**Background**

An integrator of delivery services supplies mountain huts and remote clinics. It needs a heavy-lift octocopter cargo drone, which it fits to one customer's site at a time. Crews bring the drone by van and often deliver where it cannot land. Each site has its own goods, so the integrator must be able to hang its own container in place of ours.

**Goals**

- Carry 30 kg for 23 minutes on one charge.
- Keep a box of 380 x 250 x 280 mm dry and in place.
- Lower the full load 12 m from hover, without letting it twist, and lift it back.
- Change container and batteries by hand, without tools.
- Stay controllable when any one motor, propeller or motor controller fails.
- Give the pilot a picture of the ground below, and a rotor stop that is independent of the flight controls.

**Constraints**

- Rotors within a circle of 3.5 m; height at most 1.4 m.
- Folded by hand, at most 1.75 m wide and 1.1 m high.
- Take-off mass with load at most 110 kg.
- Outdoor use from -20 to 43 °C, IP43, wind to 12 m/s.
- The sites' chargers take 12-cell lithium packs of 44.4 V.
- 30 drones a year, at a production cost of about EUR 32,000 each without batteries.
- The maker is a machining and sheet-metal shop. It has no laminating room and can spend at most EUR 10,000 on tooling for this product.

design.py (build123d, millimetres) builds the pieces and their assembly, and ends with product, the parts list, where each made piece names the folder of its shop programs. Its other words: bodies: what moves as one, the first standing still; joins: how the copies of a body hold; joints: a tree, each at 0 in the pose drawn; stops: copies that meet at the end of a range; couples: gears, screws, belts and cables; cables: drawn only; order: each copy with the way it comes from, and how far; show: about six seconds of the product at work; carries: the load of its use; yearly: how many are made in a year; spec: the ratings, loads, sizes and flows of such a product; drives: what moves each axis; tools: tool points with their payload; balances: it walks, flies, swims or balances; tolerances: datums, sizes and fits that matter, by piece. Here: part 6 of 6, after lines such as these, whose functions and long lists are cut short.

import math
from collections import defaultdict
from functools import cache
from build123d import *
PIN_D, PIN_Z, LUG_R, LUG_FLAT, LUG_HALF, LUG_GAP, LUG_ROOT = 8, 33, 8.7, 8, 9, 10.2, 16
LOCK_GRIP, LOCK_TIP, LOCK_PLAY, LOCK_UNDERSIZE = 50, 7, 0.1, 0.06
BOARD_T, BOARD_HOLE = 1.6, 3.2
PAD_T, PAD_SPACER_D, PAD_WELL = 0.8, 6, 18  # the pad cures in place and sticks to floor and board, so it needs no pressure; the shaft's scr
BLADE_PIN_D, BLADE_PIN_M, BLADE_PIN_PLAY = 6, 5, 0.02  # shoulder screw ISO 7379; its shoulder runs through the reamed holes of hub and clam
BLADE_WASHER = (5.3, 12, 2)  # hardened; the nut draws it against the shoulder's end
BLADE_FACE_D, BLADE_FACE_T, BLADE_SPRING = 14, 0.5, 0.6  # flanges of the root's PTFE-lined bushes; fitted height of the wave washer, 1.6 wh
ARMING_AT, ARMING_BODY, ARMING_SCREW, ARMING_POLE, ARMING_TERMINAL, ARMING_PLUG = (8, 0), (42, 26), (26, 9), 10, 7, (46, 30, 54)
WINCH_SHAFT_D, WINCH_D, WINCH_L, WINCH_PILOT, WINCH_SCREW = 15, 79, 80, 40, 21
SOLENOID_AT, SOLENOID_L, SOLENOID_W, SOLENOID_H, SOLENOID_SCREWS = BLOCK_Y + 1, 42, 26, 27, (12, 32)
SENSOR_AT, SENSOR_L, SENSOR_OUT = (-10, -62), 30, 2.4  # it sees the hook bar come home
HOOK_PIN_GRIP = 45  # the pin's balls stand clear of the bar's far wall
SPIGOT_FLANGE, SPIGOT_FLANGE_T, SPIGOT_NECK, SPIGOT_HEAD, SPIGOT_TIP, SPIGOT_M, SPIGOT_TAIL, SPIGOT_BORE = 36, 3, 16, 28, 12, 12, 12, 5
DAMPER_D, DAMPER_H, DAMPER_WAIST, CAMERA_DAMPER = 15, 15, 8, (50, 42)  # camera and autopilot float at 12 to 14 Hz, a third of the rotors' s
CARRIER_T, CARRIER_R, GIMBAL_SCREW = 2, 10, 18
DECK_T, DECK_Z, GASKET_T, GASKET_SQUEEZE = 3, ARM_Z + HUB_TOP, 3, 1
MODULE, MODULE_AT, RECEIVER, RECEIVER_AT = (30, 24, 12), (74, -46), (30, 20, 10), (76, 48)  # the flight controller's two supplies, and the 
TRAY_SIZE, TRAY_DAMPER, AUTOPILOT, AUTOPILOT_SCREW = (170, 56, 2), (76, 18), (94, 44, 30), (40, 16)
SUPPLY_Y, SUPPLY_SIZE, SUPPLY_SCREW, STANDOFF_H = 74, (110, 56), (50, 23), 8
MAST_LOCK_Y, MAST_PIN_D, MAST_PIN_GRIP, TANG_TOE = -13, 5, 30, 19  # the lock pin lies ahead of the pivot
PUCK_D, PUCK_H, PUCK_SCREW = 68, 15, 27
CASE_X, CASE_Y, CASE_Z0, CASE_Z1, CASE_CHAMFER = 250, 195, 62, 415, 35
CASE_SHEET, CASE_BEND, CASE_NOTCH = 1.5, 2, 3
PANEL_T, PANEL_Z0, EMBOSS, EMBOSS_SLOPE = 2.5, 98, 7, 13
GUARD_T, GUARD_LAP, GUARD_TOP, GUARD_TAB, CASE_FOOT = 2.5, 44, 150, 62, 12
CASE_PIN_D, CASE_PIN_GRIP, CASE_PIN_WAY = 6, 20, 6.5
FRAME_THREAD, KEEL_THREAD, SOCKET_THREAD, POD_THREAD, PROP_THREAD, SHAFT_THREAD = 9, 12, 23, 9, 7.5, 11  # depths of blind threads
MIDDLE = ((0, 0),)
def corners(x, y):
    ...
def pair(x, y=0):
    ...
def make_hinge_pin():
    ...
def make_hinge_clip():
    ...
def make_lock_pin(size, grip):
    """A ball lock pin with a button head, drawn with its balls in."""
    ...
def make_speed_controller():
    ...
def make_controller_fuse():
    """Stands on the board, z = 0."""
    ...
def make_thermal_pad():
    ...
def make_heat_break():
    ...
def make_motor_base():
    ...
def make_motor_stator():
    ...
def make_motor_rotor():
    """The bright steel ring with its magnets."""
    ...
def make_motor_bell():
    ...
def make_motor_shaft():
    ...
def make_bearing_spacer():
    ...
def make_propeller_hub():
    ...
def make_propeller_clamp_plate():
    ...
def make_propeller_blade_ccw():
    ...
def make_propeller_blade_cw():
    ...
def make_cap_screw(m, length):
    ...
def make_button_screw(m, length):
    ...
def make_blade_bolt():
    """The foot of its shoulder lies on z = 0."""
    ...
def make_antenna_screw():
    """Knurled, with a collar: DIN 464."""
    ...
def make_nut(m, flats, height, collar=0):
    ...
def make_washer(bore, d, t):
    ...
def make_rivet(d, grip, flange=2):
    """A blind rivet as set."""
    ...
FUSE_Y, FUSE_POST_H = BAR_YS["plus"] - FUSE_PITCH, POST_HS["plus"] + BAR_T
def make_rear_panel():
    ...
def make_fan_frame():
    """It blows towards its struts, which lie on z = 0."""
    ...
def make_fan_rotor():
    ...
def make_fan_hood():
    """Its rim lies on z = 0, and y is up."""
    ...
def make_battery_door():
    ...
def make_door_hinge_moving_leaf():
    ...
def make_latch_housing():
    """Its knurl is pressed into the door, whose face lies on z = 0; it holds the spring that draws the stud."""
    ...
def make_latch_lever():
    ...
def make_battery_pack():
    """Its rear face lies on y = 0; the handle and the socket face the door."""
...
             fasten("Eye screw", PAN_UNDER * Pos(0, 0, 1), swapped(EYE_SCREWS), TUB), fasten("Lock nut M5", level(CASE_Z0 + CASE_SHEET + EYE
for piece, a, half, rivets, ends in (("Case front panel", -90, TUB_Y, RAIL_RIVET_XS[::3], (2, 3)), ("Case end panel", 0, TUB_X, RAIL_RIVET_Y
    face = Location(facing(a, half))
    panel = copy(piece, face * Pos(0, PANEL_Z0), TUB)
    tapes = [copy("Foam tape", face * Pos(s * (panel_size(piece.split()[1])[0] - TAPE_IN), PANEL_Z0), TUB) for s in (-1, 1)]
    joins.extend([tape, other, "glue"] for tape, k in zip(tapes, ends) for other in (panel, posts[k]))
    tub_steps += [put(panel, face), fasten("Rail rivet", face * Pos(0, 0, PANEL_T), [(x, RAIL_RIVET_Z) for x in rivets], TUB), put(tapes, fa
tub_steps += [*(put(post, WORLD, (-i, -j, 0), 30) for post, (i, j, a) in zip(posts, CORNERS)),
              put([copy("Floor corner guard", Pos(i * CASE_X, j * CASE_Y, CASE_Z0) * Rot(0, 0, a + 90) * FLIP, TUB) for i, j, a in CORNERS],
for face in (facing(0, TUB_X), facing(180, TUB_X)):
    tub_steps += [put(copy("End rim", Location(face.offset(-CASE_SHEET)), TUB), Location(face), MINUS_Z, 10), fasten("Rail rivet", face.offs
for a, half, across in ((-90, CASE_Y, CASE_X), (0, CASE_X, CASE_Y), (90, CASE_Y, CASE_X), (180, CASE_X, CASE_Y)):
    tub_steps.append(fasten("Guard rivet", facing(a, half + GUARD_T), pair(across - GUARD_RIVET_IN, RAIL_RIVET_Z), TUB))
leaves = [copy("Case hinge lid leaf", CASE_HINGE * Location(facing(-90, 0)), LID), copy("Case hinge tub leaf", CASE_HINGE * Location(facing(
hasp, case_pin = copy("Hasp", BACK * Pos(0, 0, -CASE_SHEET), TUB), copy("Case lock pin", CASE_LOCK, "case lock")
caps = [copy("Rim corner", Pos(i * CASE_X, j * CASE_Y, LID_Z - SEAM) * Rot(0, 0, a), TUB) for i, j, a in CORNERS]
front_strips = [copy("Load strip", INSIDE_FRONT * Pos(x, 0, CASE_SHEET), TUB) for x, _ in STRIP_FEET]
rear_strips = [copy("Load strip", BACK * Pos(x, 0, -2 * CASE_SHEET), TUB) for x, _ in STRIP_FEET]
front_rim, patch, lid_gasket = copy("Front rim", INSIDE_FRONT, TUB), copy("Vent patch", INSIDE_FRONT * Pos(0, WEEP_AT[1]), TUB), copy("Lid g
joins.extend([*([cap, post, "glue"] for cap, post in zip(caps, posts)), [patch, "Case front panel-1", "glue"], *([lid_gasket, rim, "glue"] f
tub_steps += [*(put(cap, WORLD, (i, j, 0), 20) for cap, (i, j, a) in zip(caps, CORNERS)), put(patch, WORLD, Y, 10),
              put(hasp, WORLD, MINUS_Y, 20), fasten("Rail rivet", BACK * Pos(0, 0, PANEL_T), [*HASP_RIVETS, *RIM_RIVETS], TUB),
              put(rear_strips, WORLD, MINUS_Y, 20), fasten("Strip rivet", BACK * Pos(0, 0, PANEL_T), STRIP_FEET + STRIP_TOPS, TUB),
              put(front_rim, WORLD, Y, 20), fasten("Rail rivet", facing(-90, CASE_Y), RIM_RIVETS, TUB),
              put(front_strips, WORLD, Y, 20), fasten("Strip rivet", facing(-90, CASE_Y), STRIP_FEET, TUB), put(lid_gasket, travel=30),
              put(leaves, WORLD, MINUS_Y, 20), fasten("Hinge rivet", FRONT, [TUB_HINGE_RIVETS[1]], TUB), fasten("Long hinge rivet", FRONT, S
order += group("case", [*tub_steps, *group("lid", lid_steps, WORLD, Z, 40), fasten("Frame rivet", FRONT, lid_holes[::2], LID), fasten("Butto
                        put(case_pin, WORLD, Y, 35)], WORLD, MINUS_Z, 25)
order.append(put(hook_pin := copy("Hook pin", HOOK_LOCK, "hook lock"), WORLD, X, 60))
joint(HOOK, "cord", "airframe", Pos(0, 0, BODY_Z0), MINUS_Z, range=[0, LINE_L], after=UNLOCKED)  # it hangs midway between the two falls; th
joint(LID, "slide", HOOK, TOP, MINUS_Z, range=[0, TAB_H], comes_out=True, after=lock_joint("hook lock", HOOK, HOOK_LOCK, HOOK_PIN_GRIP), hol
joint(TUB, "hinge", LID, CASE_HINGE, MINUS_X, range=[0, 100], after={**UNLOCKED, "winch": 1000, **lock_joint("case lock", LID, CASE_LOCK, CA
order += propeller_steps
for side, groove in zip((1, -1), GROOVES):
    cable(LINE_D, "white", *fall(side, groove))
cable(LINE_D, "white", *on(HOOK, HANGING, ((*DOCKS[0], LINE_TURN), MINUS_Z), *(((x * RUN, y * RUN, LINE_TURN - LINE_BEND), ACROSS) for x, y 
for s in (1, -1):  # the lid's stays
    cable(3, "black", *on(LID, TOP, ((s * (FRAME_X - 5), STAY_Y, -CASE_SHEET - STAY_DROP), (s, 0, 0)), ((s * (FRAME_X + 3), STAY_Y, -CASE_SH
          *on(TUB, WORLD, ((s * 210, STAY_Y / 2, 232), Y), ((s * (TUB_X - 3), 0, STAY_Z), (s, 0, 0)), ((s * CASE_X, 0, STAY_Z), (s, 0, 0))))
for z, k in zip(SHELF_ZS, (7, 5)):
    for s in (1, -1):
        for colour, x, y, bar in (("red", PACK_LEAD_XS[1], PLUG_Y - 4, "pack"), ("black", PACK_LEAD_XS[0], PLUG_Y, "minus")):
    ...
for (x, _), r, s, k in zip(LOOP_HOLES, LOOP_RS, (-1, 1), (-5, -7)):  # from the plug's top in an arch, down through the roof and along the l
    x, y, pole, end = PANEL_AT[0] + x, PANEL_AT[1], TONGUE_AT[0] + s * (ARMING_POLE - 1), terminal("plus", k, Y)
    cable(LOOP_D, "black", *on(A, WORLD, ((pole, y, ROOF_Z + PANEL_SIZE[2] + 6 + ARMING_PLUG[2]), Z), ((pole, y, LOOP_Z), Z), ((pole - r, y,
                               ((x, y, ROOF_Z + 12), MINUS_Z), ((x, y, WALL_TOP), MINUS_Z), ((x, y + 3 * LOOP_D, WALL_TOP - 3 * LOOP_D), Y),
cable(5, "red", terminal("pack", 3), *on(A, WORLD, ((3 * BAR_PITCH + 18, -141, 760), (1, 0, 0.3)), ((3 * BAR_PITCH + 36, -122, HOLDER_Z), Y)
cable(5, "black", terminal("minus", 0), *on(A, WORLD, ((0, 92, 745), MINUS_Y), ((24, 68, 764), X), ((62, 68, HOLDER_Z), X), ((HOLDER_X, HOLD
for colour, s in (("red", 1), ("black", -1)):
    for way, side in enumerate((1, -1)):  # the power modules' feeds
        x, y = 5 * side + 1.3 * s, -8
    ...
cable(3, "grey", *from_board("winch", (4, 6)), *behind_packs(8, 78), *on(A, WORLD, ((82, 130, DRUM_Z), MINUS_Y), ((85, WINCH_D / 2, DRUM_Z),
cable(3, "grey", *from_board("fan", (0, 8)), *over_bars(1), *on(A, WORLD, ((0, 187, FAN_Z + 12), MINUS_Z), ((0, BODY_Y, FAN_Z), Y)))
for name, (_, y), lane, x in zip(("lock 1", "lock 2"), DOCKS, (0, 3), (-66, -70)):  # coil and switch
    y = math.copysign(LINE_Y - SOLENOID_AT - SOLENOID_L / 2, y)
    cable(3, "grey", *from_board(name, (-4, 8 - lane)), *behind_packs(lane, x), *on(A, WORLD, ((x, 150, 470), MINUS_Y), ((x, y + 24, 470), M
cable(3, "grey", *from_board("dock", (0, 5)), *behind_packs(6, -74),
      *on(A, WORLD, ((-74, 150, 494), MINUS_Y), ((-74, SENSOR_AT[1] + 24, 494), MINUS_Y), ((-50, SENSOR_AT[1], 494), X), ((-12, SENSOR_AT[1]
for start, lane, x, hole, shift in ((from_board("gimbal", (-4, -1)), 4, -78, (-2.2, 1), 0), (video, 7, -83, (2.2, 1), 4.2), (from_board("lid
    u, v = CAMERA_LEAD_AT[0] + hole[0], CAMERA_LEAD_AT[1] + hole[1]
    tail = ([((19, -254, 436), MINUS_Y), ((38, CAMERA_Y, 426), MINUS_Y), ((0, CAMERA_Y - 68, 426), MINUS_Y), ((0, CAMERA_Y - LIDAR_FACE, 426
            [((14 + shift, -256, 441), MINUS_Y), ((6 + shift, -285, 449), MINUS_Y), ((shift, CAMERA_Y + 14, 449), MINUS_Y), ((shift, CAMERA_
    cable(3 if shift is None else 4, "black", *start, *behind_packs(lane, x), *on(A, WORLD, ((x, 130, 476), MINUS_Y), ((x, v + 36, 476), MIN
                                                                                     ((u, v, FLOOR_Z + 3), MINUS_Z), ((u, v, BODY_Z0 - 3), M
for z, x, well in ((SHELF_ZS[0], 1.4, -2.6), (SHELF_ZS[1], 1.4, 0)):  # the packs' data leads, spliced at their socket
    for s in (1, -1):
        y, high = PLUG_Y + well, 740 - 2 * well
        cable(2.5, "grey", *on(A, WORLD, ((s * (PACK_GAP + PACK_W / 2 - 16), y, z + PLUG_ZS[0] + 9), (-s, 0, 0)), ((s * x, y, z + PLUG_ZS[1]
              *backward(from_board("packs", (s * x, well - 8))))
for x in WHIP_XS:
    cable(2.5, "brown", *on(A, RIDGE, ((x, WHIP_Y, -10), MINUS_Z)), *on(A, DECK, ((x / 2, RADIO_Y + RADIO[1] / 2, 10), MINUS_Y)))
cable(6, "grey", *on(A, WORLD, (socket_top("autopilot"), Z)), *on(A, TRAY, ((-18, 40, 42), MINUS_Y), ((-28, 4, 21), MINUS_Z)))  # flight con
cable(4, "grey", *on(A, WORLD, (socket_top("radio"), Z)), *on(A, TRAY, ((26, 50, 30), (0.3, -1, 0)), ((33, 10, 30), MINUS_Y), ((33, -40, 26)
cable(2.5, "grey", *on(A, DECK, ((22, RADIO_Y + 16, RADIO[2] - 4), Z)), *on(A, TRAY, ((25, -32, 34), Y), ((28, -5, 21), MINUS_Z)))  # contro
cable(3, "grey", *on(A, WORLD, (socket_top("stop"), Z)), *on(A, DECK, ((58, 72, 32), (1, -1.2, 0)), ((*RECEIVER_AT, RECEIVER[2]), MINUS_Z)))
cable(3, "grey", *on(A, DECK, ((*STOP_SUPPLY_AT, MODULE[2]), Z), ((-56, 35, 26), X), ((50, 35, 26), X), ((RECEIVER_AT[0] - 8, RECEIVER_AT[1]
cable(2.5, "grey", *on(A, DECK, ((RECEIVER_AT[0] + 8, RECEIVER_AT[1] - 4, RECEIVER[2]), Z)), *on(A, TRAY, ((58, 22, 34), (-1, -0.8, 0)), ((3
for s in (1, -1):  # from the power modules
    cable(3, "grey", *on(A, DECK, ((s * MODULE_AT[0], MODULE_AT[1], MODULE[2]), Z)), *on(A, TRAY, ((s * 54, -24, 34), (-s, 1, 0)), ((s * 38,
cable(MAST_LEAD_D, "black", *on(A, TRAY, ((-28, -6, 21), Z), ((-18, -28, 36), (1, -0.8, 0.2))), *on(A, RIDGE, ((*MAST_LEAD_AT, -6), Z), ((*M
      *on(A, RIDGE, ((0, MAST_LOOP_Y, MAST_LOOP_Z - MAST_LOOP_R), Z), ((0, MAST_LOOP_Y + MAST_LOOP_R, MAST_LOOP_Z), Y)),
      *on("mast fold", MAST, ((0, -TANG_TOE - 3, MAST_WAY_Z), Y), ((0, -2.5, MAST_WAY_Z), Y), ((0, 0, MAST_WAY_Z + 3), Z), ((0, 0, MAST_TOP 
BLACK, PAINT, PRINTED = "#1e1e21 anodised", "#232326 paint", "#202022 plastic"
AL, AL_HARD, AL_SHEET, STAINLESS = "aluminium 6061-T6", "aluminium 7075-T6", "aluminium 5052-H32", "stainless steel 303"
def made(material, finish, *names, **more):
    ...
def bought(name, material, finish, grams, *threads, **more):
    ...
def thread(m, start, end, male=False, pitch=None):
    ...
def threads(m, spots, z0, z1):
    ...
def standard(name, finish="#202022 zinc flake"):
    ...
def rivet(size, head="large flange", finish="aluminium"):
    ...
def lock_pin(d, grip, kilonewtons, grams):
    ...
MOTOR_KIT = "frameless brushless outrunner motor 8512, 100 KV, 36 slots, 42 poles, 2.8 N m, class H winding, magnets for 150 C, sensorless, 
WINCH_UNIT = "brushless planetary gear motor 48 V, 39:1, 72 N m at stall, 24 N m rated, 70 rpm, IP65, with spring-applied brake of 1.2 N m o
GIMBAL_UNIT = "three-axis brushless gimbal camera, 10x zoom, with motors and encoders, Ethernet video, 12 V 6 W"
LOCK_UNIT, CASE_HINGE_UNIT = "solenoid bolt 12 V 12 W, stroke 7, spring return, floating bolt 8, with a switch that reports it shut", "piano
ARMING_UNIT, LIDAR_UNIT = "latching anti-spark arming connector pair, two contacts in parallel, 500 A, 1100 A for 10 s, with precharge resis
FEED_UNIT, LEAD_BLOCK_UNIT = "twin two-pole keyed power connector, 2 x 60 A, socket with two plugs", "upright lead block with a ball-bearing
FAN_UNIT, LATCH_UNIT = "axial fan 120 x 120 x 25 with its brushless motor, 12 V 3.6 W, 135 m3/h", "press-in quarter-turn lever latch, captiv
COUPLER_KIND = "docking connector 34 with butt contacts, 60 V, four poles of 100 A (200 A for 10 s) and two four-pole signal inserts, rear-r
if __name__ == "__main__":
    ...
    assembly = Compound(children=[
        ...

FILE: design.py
        *[p * make_thermal_pad() for p in places["Thermal pad"]],  # Thermal pad
        *[p * make_heat_break() for p in places["Heat break"]],  # Heat break
        *[p * make_washer(BOARD_HOLE, PAD_SPACER_D, PAD_T) for p in places["Pad spacer"]],  # Pad spacer
        *[p * make_speed_controller() for p in places["Speed controller"]],  # Speed controller
        *[p * make_controller_fuse() for p in places["Controller fuse"]],  # Controller fuse
        *[p * make_cap_screw(4, 10) for p in places["Pod screw, thread lock"]],  # Pod screw, thread lock
        *[p * make_motor_base() for p in places["Motor base"]],  # Motor base
        *[p * make_motor_stator() for p in places["Motor stator"]],  # Motor stator
        *[p * make_motor_bell() for p in places["Motor bell"]],  # Motor bell
        *[p * make_motor_rotor() for p in places["Motor rotor"]],  # Motor rotor
        *[p * make_motor_shaft() for p in places["Motor shaft"]],  # Motor shaft
        *[p * make_bearing_spacer() for p in places["Bearing spacer"]],  # Bearing spacer
        *[p * make_washer(5.3, 15, 1) for p in places["Shaft washer"]],  # Shaft washer
        *[p * make_button_screw(5, 10) for p in places["Shaft screw, thread lock"]],  # Shaft screw, thread lock
        *[p * make_propeller_hub() for p in places["Propeller hub"]],  # Propeller hub
        *[p * make_propeller_clamp_plate() for p in places["Propeller clamp plate"]],  # Propeller clamp plate
        *[p * make_propeller_blade_ccw() for p in places["Propeller blade CCW"]],  # Propeller blade CCW
        *[p * make_blade_bolt() for p in places["Blade bolt"]],  # Blade bolt
        *[p * make_washer(*BLADE_WASHER) for p in places["Blade washer"]],  # Blade washer
        *[p * make_washer(6.4, 12, BLADE_SPRING) for p in places["Blade spring"]],  # Blade spring
        *[p * make_button_screw(3, 25) for p in places["Propeller screw, thread lock"]],  # Propeller screw, thread lock
        *[p * make_cap_screw(4, 12) for p in places["Motor screw, thread lock"]],  # Motor screw, thread lock
        *[p * make_propeller_blade_cw() for p in places["Propeller blade CW"]],  # Propeller blade CW
        *[p * make_hinge_pin() for p in places["Hinge pin"]],  # Hinge pin
        *[p * make_hinge_clip() for p in places["Hinge clip"]],  # Hinge clip
        *[p * make_lock_pin(PIN_D, LOCK_GRIP) for p in places["Lock pin"]],  # Lock pin
        *[p * make_board_standoff() for p in places["Board standoff"]],  # Board standoff
        *[p * make_supply_board() for p in places["Supply board"]],  # Supply board
        *[p * make_button_screw(3, 6) for p in places["Board screw M3x6, thread lock"]],  # Board screw M3x6, thread lock
        *[p * make_radio() for p in places["Radio"]],  # Radio
        *[p * make_module(*MODULE) for p in places["Power module"]],  # Power module
        *[p * make_module(*RECEIVER) for p in places["Stop receiver"]],  # Stop receiver
        *[p * make_autopilot_tray() for p in places["Autopilot tray"]],  # Autopilot tray
        *[p * make_flight_controller() for p in places["Flight controller"]],  # Flight controller
        *[p * make_cover_gasket() for p in places["Cover gasket"]],  # Cover gasket
        *[p * make_avionics_cover() for p in places["Avionics cover"]],  # Avionics cover
        *[p * make_mast_clevis() for p in places["Mast clevis"]],  # Mast clevis
        *[p * make_mast_foot() for p in places["Mast foot"]],  # Mast foot
        *[p * make_mast() for p in places["Mast"]],  # Mast
        *[p * make_antenna_plate() for p in places["Antenna plate"]],  # Antenna plate
        *[p * make_washer(5.3, 10, 1) for p in places["Friction washer"]],  # Friction washer
        *[p * make_lead_bush() for p in places["Lead bush"]],  # Lead bush
        *[p * make_lock_pin(MAST_PIN_D, MAST_PIN_GRIP) for p in places["Mast lock pin"]],  # Mast lock pin
        *[p * make_button_screw(4, 10) for p in places["Button screw M4x10, thread lock"]],  # Button screw M4x10, thread lock
        *[p * make_satellite_antenna() for p in places["Satellite antenna"]],  # Satellite antenna
        *[p * make_antenna_screw() for p in places["Antenna screw, thread lock"]],  # Antenna screw, thread lock
        *[p * make_mast_thumb_screw() for p in places["Mast thumb screw"]],  # Mast thumb screw
        *[p * make_whip_antenna() for p in places["Whip antenna"]],  # Whip antenna
        *[p * make_nut(6, 10, 3) for p in places["Bulkhead nut"]],  # Bulkhead nut
        *[p * make_battery_pack() for p in places["Battery pack"]],  # Battery pack
        *[p * make_battery_strap() for p in places["Battery strap"]],  # Battery strap
        *[p * make_rear_panel() for p in places["Rear panel"]],  # Rear panel
        *[p * make_battery_door() for p in places["Battery door"]],  # Battery door
        *[p * make_end_liner() for p in places["End liner"]],  # End liner
        *[p * make_rear_liner() for p in places["Rear liner"]],  # Rear liner
        *[p * make_fan_frame() for p in places["Fan frame"]],  # Fan frame
        *[p * make_fan_rotor() for p in places["Fan rotor"]],  # Fan rotor
        *[p * make_fan_hood() for p in places["Fan hood"]],  # Fan hood
        *[p * make_door_hinge_moving_leaf() for p in places["Door hinge moving leaf"]],  # Door hinge moving leaf
        *[p * make_latch_housing() for p in places["Latch housing"]],  # Latch housing
        *[p * make_latch_lever() for p in places["Latch lever"]],  # Latch lever
        *[p * make_case_lid() for p in places["Case lid"]],  # Case lid
        *[p * make_case_floor() for p in places["Case floor"]],  # Case floor
        *[p * make_cargo_yoke() for p in places["Cargo yoke"]],  # Cargo yoke
        *[p * make_cargo_frame() for p in places["Cargo frame"]],  # Cargo frame
        *[p * make_rivet(4, 2 * CASE_SHEET) for p in places["Frame rivet"]],  # Frame rivet
        *[p * make_cargo_spigot() for p in places["Cargo spigot"]],  # Cargo spigot
        *[p * make_hook_bar() for p in places["Hook bar"]],  # Hook bar
        *[p * make_nut(SPIGOT_M, 18, 6) for p in places["Spigot nut, thread lock"]],  # Spigot nut, thread lock
        *[p * make_lock_pin(CASE_PIN_D, HOOK_PIN_GRIP) for p in places["Hook pin"]],  # Hook pin
        *[p * make_lashing_eye() for p in places["Lashing eye"]],  # Lashing eye
        *[p * make_washer(5.3, 15, 1) for p in places["Eye washer"]],  # Eye washer
        *[p * make_button_screw(5, 12) for p in places["Eye screw"]],  # Eye screw
        *[p * make_lid_corner_guard() for p in places["Lid corner guard"]],  # Lid corner guard
        *[p * make_rivet(4, GUARD_T + CASE_SHEET, 3) for p in places["Lid rivet"]],  # Lid rivet
        *[p * make_strap_loop() for p in places["Strap loop"]],  # Strap loop
        *[p * make_lid_rail() for p in places["Lid rail"]],  # Lid rail
        *[p * make_rail_post() for p in places["Rail post"]],  # Rail post
        *[p * make_case_post() for p in places["Case post"]],  # Case post
        *[p * make_case_front_panel() for p in places["Case front panel"]],  # Case front panel
        *[p * make_foam_tape() for p in places["Foam tape"]],  # Foam tape
        *[p * make_rivet(4, PANEL_T + CASE_SHEET, 3) for p in places["Rail rivet"]],  # Rail rivet
        *[p * make_case_end_panel() for p in places["Case end panel"]],  # Case end panel
        *[p * make_case_rear_panel() for p in places["Case rear panel"]],  # Case rear panel
        *[p * make_floor_corner_guard() for p in places["Floor corner guard"]],  # Floor corner guard
        *[p * make_rivet(4, GUARD_T + PANEL_T + CASE_SHEET, 3) for p in places["Guard rivet"]],  # Guard rivet
        *[p * make_case_hinge_lid_leaf() for p in places["Case hinge lid leaf"]],  # Case hinge lid leaf
        *[p * make_case_hinge_tub_leaf() for p in places["Case hinge tub leaf"]],  # Case hinge tub leaf
        *[p * make_hasp() for p in places["Hasp"]],  # Hasp
        *[p * make_lock_pin(CASE_PIN_D, CASE_PIN_GRIP) for p in places["Case lock pin"]],  # Case lock pin
        *[p * make_front_rim() for p in places["Front rim"]],  # Front rim
        *[p * make_end_rim() for p in places["End rim"]],  # End rim
        *[p * make_rim_corner() for p in places["Rim corner"]],  # Rim corner
        *[p * make_lid_gasket() for p in places["Lid gasket"]],  # Lid gasket
        *[p * make_vent_patch() for p in places["Vent patch"]],  # Vent patch
        *[p * make_rivet(4, PANEL_T + 2 * CASE_SHEET) for p in places["Hinge rivet"]],  # Hinge rivet
        *[p * make_load_strip() for p in places["Load strip"]],  # Load strip
        *[p * make_rivet(4, PANEL_T + 2 * CASE_SHEET, 3) for p in places["Strip rivet"]],  # Strip rivet
        *[p * make_rivet(4, PANEL_T + 3 * CASE_SHEET) for p in places["Long hinge rivet"]],  # Long hinge rivet
    ])

product = {
    "name": "Heavy-lift octocopter cargo drone",
    "yearly": 30,
    "pieces": {
        **made(AL, BLACK, "Hub block", "Hub plate", "Root sleeve", "Root collar", "Hook bar", "Branch tube", "Pod socket", "Upper pod half", "Lower pod half", "Motor base", "Motor bell",
               "Body floor", "Deck", "Autopilot tray", "Camera carrier", "Winch drum", "Winch bracket", "Bearing pedestal", "Lock block", "Mast clevis", "Mast foot", "Mast", "Antenna plate", "Hasp", "Front rim", "End rim", "Load strip"),
        **made(AL, "aluminium", "Bearing spacer", "Lid rail"),
        **made(AL_HARD, BLACK, "Root tube", "Leg", "Leg socket", "Leg clamp", "Knuckle", "Fork", "Propeller hub", "Propeller clamp plate"),
        **made(AL_HARD, BLACK, "Cargo spigot", threads=[thread(SPIGOT_M, (0, 0, -3), (0, 0, -SPIGOT_TAIL), male=True)]),
        **made(AL, BLACK, "Cargo yoke"),
        **made(AL_SHEET, PAINT, "Side wall", "Roof", "Rear panel", "Battery door", "Battery shelf", "Pack hoop"),
        **made(AL_SHEET, "#2b2a30 paint", "Case lid", "Case floor", "Cargo frame", "Case post"),
        **made("ASA", "#2b2a30 plastic", "Case front panel", "Case rear panel", "Case end panel"),
        **made("PA12", PRINTED, "Avionics cover", "Camera shroud", "Floor corner guard", "Strap loop", "Terminal cover", "Fan hood", "Drum guard", "Cable duct", "Rail post"),
        **made("PA12", "#2b2a30 plastic", "Rim corner"),
        **made("PA12", "#a9a8b0 plastic", "Lid corner guard"),
        **made(STAINLESS, "stainless steel", "Motor shaft"),
        **made("stainless steel 420", "stainless steel", "Hinge pin"),
        **made("copper", "tin", "Bus bar", "Pack bar"),
        **made("ASA", "black plastic", "Socket panel"),
        **made("foam", "dark grey foam", "Side liner", "End liner", "Rear liner", "Cover gasket"),
        **made("rubber EPDM", "black rubber", "Tube plug", "Loop grommet"),
        **made("phenolic laminate", "#2a2320 plastic", "Heat break"),
        **made("stainless spring steel 301", "dark grey paint", "Line presser", flexible=True),
        **made("FR4", "green", "Speed controller", "Supply board"),
        "Thermal pad": bought("two-part thermally conductive silicone gap filler, 2 W/mK, to 200 C, cured in place", "silicone", "grey rubber", 7),
        "Motor stator": bought(MOTOR_KIT, "laminated silicon steel, copper", "copper", 194),
        "Motor rotor": bought(MOTOR_KIT, "steel ring with neodymium magnets", "stainless steel", 150),
        "Bearing outer ring": {"bought": "BEARING 6901"},
        "Bearing inner ring": {"bought": "BEARING 6901"},
        "Propeller blade CCW": bought("folding propeller blade 31 x 13, anticlockwise, with PTFE-lined flanged bushes 6", "carbon fibre", "#1b1b1d plastic", 55),
        "Propeller blade CW": bought("folding propeller blade 31 x 13, clockwise, with PTFE-lined flanged bushes 6", "carbon fibre", "#1b1b1d plastic", 55),
        "Hinge bush": bought("flanged composite bush 8 x 10 x 7.5, flange 15", "mild steel strip with sintered bronze and PTFE lining", "tin-plated steel", 2.3),
        "Hinge clip": standard("DIN6799 6", "stainless steel"),
        "Lock pin": lock_pin(PIN_D, LOCK_GRIP, 28, 29),
        "Mast lock pin": lock_pin(MAST_PIN_D, MAST_PIN_GRIP, 10, 11),
        "Case lock pin": lock_pin(CASE_PIN_D, CASE_PIN_GRIP, 16, 12),
        "Hook pin": lock_pin(CASE_PIN_D, HOOK_PIN_GRIP, 16, 17),
        "Foot": bought("rubber ferrule for 30 mm tube", "rubber EPDM", "black rubber", 18),
        "Pod dowel": standard("ISO2338 4x12", "stainless steel"),
        "Drum pin": bought("slotted spring pin ISO 8752 5 x 26, heavy duty, 17.54 kN", "spring steel", "blackened steel", 2.4),
        "Battery pack": bought("hard-case lithium battery pack 12S, 44.4 V, 30 Ah, 1332 Wh, 12 milliohm, with protection board, 200 A fuse, thermistors and CAN gauge", "lithium cells in an ABS case", "dark grey plastic", 5000),
        "Battery strap": bought("hook-and-loop webbing strap 25 mm", "fabric", "black fabric", 35, flexible=True),

        "Arming socket": bought(ARMING_UNIT, "PA6, brass", "black plastic", 80, *threads(6, pair(ARMING_TERMINAL), ARMING_FOOT, ARMING_FOOT + FRAME_THREAD)),
        "Arming plug": bought(ARMING_UNIT, "PA6, brass", "black plastic", 110),
        **{f"Insulating post {h}": bought(f"insulating standoff M4 x {h}", "polyester GF, brass inserts", "red plastic", grams, *threads(4, MIDDLE, 0, -7), *threads(4, MIDDLE, -h, 7 - h)) for h, grams in ((19, 7), (35, 12))},
        "Fuse post": bought("insulating standoff M6 x 25", "polyester GF, brass inserts", "red plastic", 7, *threads(6, MIDDLE, 0, -10), *threads(6, MIDDLE, -FUSE_POST_H, 10 - FUSE_POST_H)),
        "Pod fuse": bought("bolt-down fuse 58 V 100 A, M6 at 30", "PA6, tinned copper", "dark blue plastic", 4),
        "Controller fuse": bought("fast board fuse 58 V 70 A, breaks 5 kA, lets through less than melts the pod fuse", "alumina ceramic, tinned copper", "white plastic", 3),
        "Fuse holder": bought("five-way fuse holder with minus bus and cap, mini blade fuses 58 V 10 A", "PA6, brass", "black plastic", 48, *threads(4, HOLDER_THREADS, 0, -7)),
        **{f"Cable lug {size}": bought(f"tubular cable lug {size} mm2, M6", "copper, tinned", "tin", grams) for size, grams in ((6, 2.4), (10, 3.5), (16, 4.9), (35, 11))},
        "Door hinge fixed leaf": bought("cranked butt hinge 36 x 24, stainless", "stainless steel 304", "blackened steel", 11),
        "Door hinge moving leaf": bought("cranked butt hinge 36 x 24, stainless", "stainless steel 304", "blackened steel", 8),
        "Door seal": bought("self-adhesive lip seal 16 x 2, 212 long", "rubber EPDM", "black rubber", 8),
        "Latch housing": bought(LATCH_UNIT, "stainless steel 303", "blackened steel", 3),
        "Latch lever": bought(LATCH_UNIT, "aluminium, stainless stud", "#4a4a4e paint", 7),
        "Fan frame": bought(FAN_UNIT, "PBT", "black plastic", 101.5),
        "Fan rotor": bought(FAN_UNIT, "PBT", "black plastic", 70),
        "Clinch nut M4": standard("CLINCH M4", "stainless steel"),
        "Clinch nut M5": standard("CLINCH M5", "stainless steel"),
        "Clinch nut M6": standard("CLINCH M6", "stainless steel"),
        "Winch motor": bought(WINCH_UNIT, "aluminium, steel, copper", "black paint", 950, *threads(4, corners(WINCH_SCREW, WINCH_SCREW), WINCH_FACE, WINCH_FACE + 9)),
        "Winch motor shaft": bought(WINCH_UNIT, "steel", "steel", 135),
        "Winch line": bought("braided Dyneema line 1.5 mm, 2.3 kN, with a spliced eye at each end, half of a length of 32 m", "cord", "white fabric", 23, flexible=True),
        "Line stop": bought("rope stopper ball 10, bore 2, locked on the line by a splice", "aluminium", "aluminium", 1.3),
        "Line guide": bought("flanged ceramic guide eyelet, bore 3, shank 7, polished", "alumina ceramic", "white plastic", 0.8),
        "Keel spacer": bought("aluminium round spacer M5 x 12, plain, outside 10", "aluminium", "aluminium", 1.8),
        "Fold socket": bought(f"{COUPLER_KIND}, spring half with a face seal, contact stroke 2", "PA6, silver-plated copper", "black plastic", 45),
        "Fold plug": bought(f"{COUPLER_KIND}, pad half", "PA6, silver-plated copper", "black plastic", 28),
        "Grommet": bought("push-in grommet with a tapered lip, hole 14, bore 10, panel 3", "rubber", "black rubber", 1),
        "Phase socket": bought("three-pole keyed panel socket 60 A, with a sealing flange", "PA6, brass", "yellow plastic", 4),
        "Feed socket": bought(FEED_UNIT, "PA6, brass", "yellow plastic", 7),
        "Feed plug": bought(FEED_UNIT, "PA6, brass", "yellow plastic", 3.5),
        "Pod breather": bought("snap-in membrane breather, hole 10, cap 20, IP67", "TPE", "#d9d2b8 plastic", 1),
        "Lead bush": bought("rubber cable bush 3 x 5 x 5, flange 8", "rubber", "black rubber", 0.2),
        "Pad spacer": bought("self-adhesive nylon spacer 3.2 x 6 x 0.8", "PA6", "white plastic", 0.03),
        "Lead block": bought(LEAD_BLOCK_UNIT, "stainless steel 316", "stainless steel", 38),
        "Lead sheave": bought(LEAD_BLOCK_UNIT, "aluminium", "aluminium", 5),
        "Dock sensor": bought("inductive proximity switch M8 x 1, 30 long, 2 mm on all metals, 12 V, NPN, IP67", "stainless steel 303", "stainless steel", 12, thread(8, (0, 0, 0), (0, 0, SENSOR_L), male=True, pitch=1)),
        "Lashing eye": bought("oblong pad eye 52 x 16, rod 5, two holes, working load 1.5 kN", "stainless steel 316", "stainless steel", 19),
        "Lock solenoid": bought(LOCK_UNIT, "steel, copper", "zinc steel", 130, *threads(3, [(SOLENOID_AT + x, 0) for x in SOLENOID_SCREWS], 0, 6)),
        "Lock bolt": bought(LOCK_UNIT, "stainless steel 420", "stainless steel", 18),
        "Bumper washer": bought("spacer washer 4.3 x 20 x 2, aluminium", "aluminium", BLACK, 1.6),
        "Cargo bumper": bought("rubber buffer 20 x 40, stud M4 x 10", "rubber CR", "black rubber", 19, thread(4, (0, 0, 0), (0, 0, 10), male=True)),
        **{piece: bought(f"waisted {kind} mount 15 x 15 M4, two tapped holes, {rate} N/mm in shear", "silicone, steel plates", "grey rubber", 5, *threads(4, MIDDLE, 0, 5.5), *threads(4, MIDDLE, DAMPER_H, DAMPER_H - 5.5))
           for piece, kind, rate in (("Damper", "soft silicone", 1.2), ("Autopilot damper", "silicone gel", 0.2))},
        "Gimbal base": bought(GIMBAL_UNIT, "aluminium", "#8c8c90 paint", 130, *threads(3, corners(GIMBAL_SCREW, GIMBAL_SCREW), GIMBAL_TOP, GIMBAL_TOP - 7)),
        "Gimbal yoke": bought(GIMBAL_UNIT, "aluminium", "black paint", 110),
        "Gimbal cradle": bought(GIMBAL_UNIT, "aluminium", "black paint", 90),
        "Gimbal camera": bought(GIMBAL_UNIT, "aluminium, glass", "black paint", 210),
        "Lidar": bought(LIDAR_UNIT, "aluminium", "black paint", 70),
        "Lidar window": bought(LIDAR_UNIT, "glass", "#7f9aa6 plastic", 1.5),
        "Lidar lamp": bought(LIDAR_UNIT, "PC", "#2fbf8f plastic", 0.1),
        "Flight controller": bought("flight controller with three inertial units and two barometers, two supply inputs, 5 V 3 W", "aluminium, FR4", "orange paint", 75, *threads(3, corners(*AUTOPILOT_SCREW), 0, 7)),
        "Radio": bought("video and control radio module, four SMA ports, Ethernet, 12 V 8 W", "aluminium, FR4", "aluminium", 110),
        "Whip antenna": bought("whip antenna 2.4 GHz on an SMA bulkhead", "TPU, brass", "black plastic", 12, thread(6, (0, 0, 0), (0, 0, -10), male=True, pitch=0.75)),
        "Satellite antenna": bought("GNSS receiver with antenna and compass, 5 V, CAN", "ASA, FR4", "black plastic", 48, *threads(3, pair(PUCK_SCREW), 0, 7)),
        "Power module": bought("power module 60 V to 5.2 V 3 A, with voltage sense, potted, self-adhesive", "FR4, resin", "black plastic", 18),
        "Stop receiver": bought("remote stop receiver 900 MHz, two channels, 5 V 0.6 W, built-in antenna, self-adhesive", "FR4, ABS", "red plastic", 10),
        "Spigot nut, thread lock": standard("ISO4035 M12", "stainless steel"),
        "Sensor nut": standard("ISO4035 M8x1", "stainless steel"),
        "Bulkhead nut": standard("ISO4035 M6x0.75", "brass"),
        "Board standoff": bought("hexagon standoff M3 x 8, male-female, brass", "brass", "brass", 1.6, *threads(3, MIDDLE, STANDOFF_H, STANDOFF_H - 6), thread(3, (0, 0, 0), (0, 0, -DECK_T), male=True)),
        "Mast thumb screw": bought("knurled thumb screw M5 x 28, stainless", "stainless steel 303", "blackened steel", 13, thread(5, (0, 0, 0), (0, 0, -28), male=True)),
        "Friction washer": standard("NYLON M5", "black plastic"),
        "Shaft washer": bought("large washer ISO7093 M5, 15 x 1, stainless", "stainless steel 304", "stainless steel", 1.2),
        "Eye washer": bought("large washer ISO7093 M5, 15 x 1, stainless", "stainless steel 304", "stainless steel", 1.2),
        "Anchor washer": standard("ISO7089 M4", "stainless steel"),
        "Blade washer": bought("hardened washer 5.3 x 12 x 2, 45 HRC", "steel", "#202022 zinc flake", 1.4),
        "Antenna screw, thread lock": bought("knurled thumb screw M3 x 8, with collar, head 12 x 7.5", "stainless steel 303", "blackened steel", 3.7, thread(3, (0, 0, 0), (0, 0, -8), male=True)),
        "Case hinge lid leaf": bought(CASE_HINGE_UNIT, "aluminium", "black paint", 17),
        "Case hinge tub leaf": bought(CASE_HINGE_UNIT, "aluminium", "black paint", 11),
        "Lid gasket": bought("self-adhesive closed-cell EPDM sponge strip 4 x 2.5, 1700 long, its ends bonded", "foam", "black foam", 3),
        "Vent patch": bought("self-adhesive polyester vent gauze 36 x 12, mesh 0.1, water-repellent", "PET", "black plastic", 0.1),
        "Foam tape": bought("double-sided acrylic foam tape 19 x 0.5", "foam", "dark grey foam", 1.5),
        "Wall rivet": rivet("4 x 8", "black dome head", "black paint"),
        "Floor rivet": rivet("4 x 9.5", "black dome head", "black paint"),
        "Panel rivet": rivet("4 x 12.5", "black dome head", "black paint"),
        "Frame rivet": rivet("4 x 8", "dome head"),
        "Lid rivet": rivet("4 x 9.5"),
        "Rail rivet": rivet("4 x 9.5"),
        "Hinge rivet": rivet("4 x 11", "dome head"),
        "Strip rivet": rivet("4 x 11"),
        "Long hinge rivet": rivet("4 x 12.5", "dome head"),
        "Guard rivet": rivet("4 x 12.5"),
        "Tapping screw": standard("TAPPING 2.9x9.5"),
        "Motor screw, thread lock": standard("ISO4762 M4x12"),
        "Pod screw, thread lock": standard("ISO4762 M4x10", "stainless steel"),
        "Shaft screw, thread lock": standard("ISO7380 M5x10"),
        "Blade bolt": bought("shoulder screw ISO 7379 6 x 20, M5, 12.9", "steel", "#b8babd zinc flake", 8.2, thread(BLADE_PIN_M, (0, 0, -2.4), (0, 0, -9.5), male=True)),
        "Blade spring": standard("DIN137 M6", "stainless steel"),
        "Propeller screw, thread lock": standard("ISO7380 M3x25"),
        "Board screw M3x8, thread lock": standard("ISO7380 M3x8"),
        "Socket screw, nylon patch": standard("ISO7380 M3x8"),
        "Board screw M3x6, thread lock": standard("ISO7380 M3x6"),
        "Button screw M4x6, thread lock": standard("ISO7380 M4x6"),
        "Button screw M4x8, thread lock": standard("ISO7380 M4x8"),
        "Button screw M4x10, thread lock": standard("ISO7380 M4x10"),
        "Button screw M4x12, thread lock": standard("ISO7380 M4x12"),
        "Cross bolt": standard("ISO4762 M4x55"),
        "Leg clamp bolt": standard("ISO7380 M5x60", "stainless steel"),
        "Leg bolt": standard("ISO7380 M5x45"),
        "Leg socket screw, thread lock": standard("ISO4762 M10x30"),
        "Frame screw, thread lock": standard("ISO7380 M5x10"),
        "Winch motor screw, thread lock": standard("ISO7380 M4x16"),
        "Terminal screw, thread lock": standard("ISO7380 M6x10", "stainless steel"),
        "Tongue screw, thread lock": standard("ISO7380 M6x12", "stainless steel"),
        "Keel screw, thread lock": standard("ISO7380 M5x20"),
        "Long keel screw, thread lock": standard("ISO7380 M5x30"),
        "Presser screw, thread lock": standard("ISO7380 M3x5"),
        "Eye screw": standard("ISO7380 M5x12", "stainless steel"),
        "Hub bolt": standard("ISO4762 M6x80", "stainless steel"),
        "Lock nut M4": standard("ISO10511 M4"),
        "Lock nut M5": standard("ISO7040 M5"),
    },
    "bodies": bodies,
    "joins": joins,
    "joints": joints,
    "stops": stops,
    "couples": [{"follows": HOOK, "drive": "winch", "ratio": LINE_PER_DEGREE, "drum": drum}],  # that of the full drum; it falls to two fifths as the line runs out
    "drives": drives,
    "tools": [{"on": tub, "at": [0, 0, CASE_Z0 + CASE_SHEET], "payload_kg": 30}],
    "carries": [{"on": [tub], "newtons": 295}],
    "balances": True,
    "tolerances": {"together": [["Propeller hub", "Propeller clamp plate"]]},
    "cables": cables,
    "order": order,
    "show": [
        {"move": {**{r: 540 for r in rotors}, "camera pan": 48}, "seconds": 1.2},
        {"move": {**{r: 1260 for r in rotors}, "camera tilt": 85, "camera roll": 12, **UNLOCKED}, "seconds": 1.2, "steady": True},
        {"move": {**{r: 2160 for r in rotors}, "camera roll": 0, "winch": 600}, "seconds": 1.3, "steady": True},
        {"move": {**{r: 3060 for r in rotors}, "camera pan": 110, "camera tilt": 20, "winch": 0}, "seconds": 1.3, "steady": True},
        {"move": {**{r: 3600 for r in rotors}, "camera pan": 0, "camera tilt": 0, "cargo lock 1": 0, "cargo lock 2": 0}, "seconds": 1},
    ],
    "spec": {"grams": 56000, "volts": 44.4, "watts": 12900, "run_hours": 0.38, "ip": 43, "use": "aircraft, outdoor", "celsius": [-20, 43], "rpm": 2600},
}
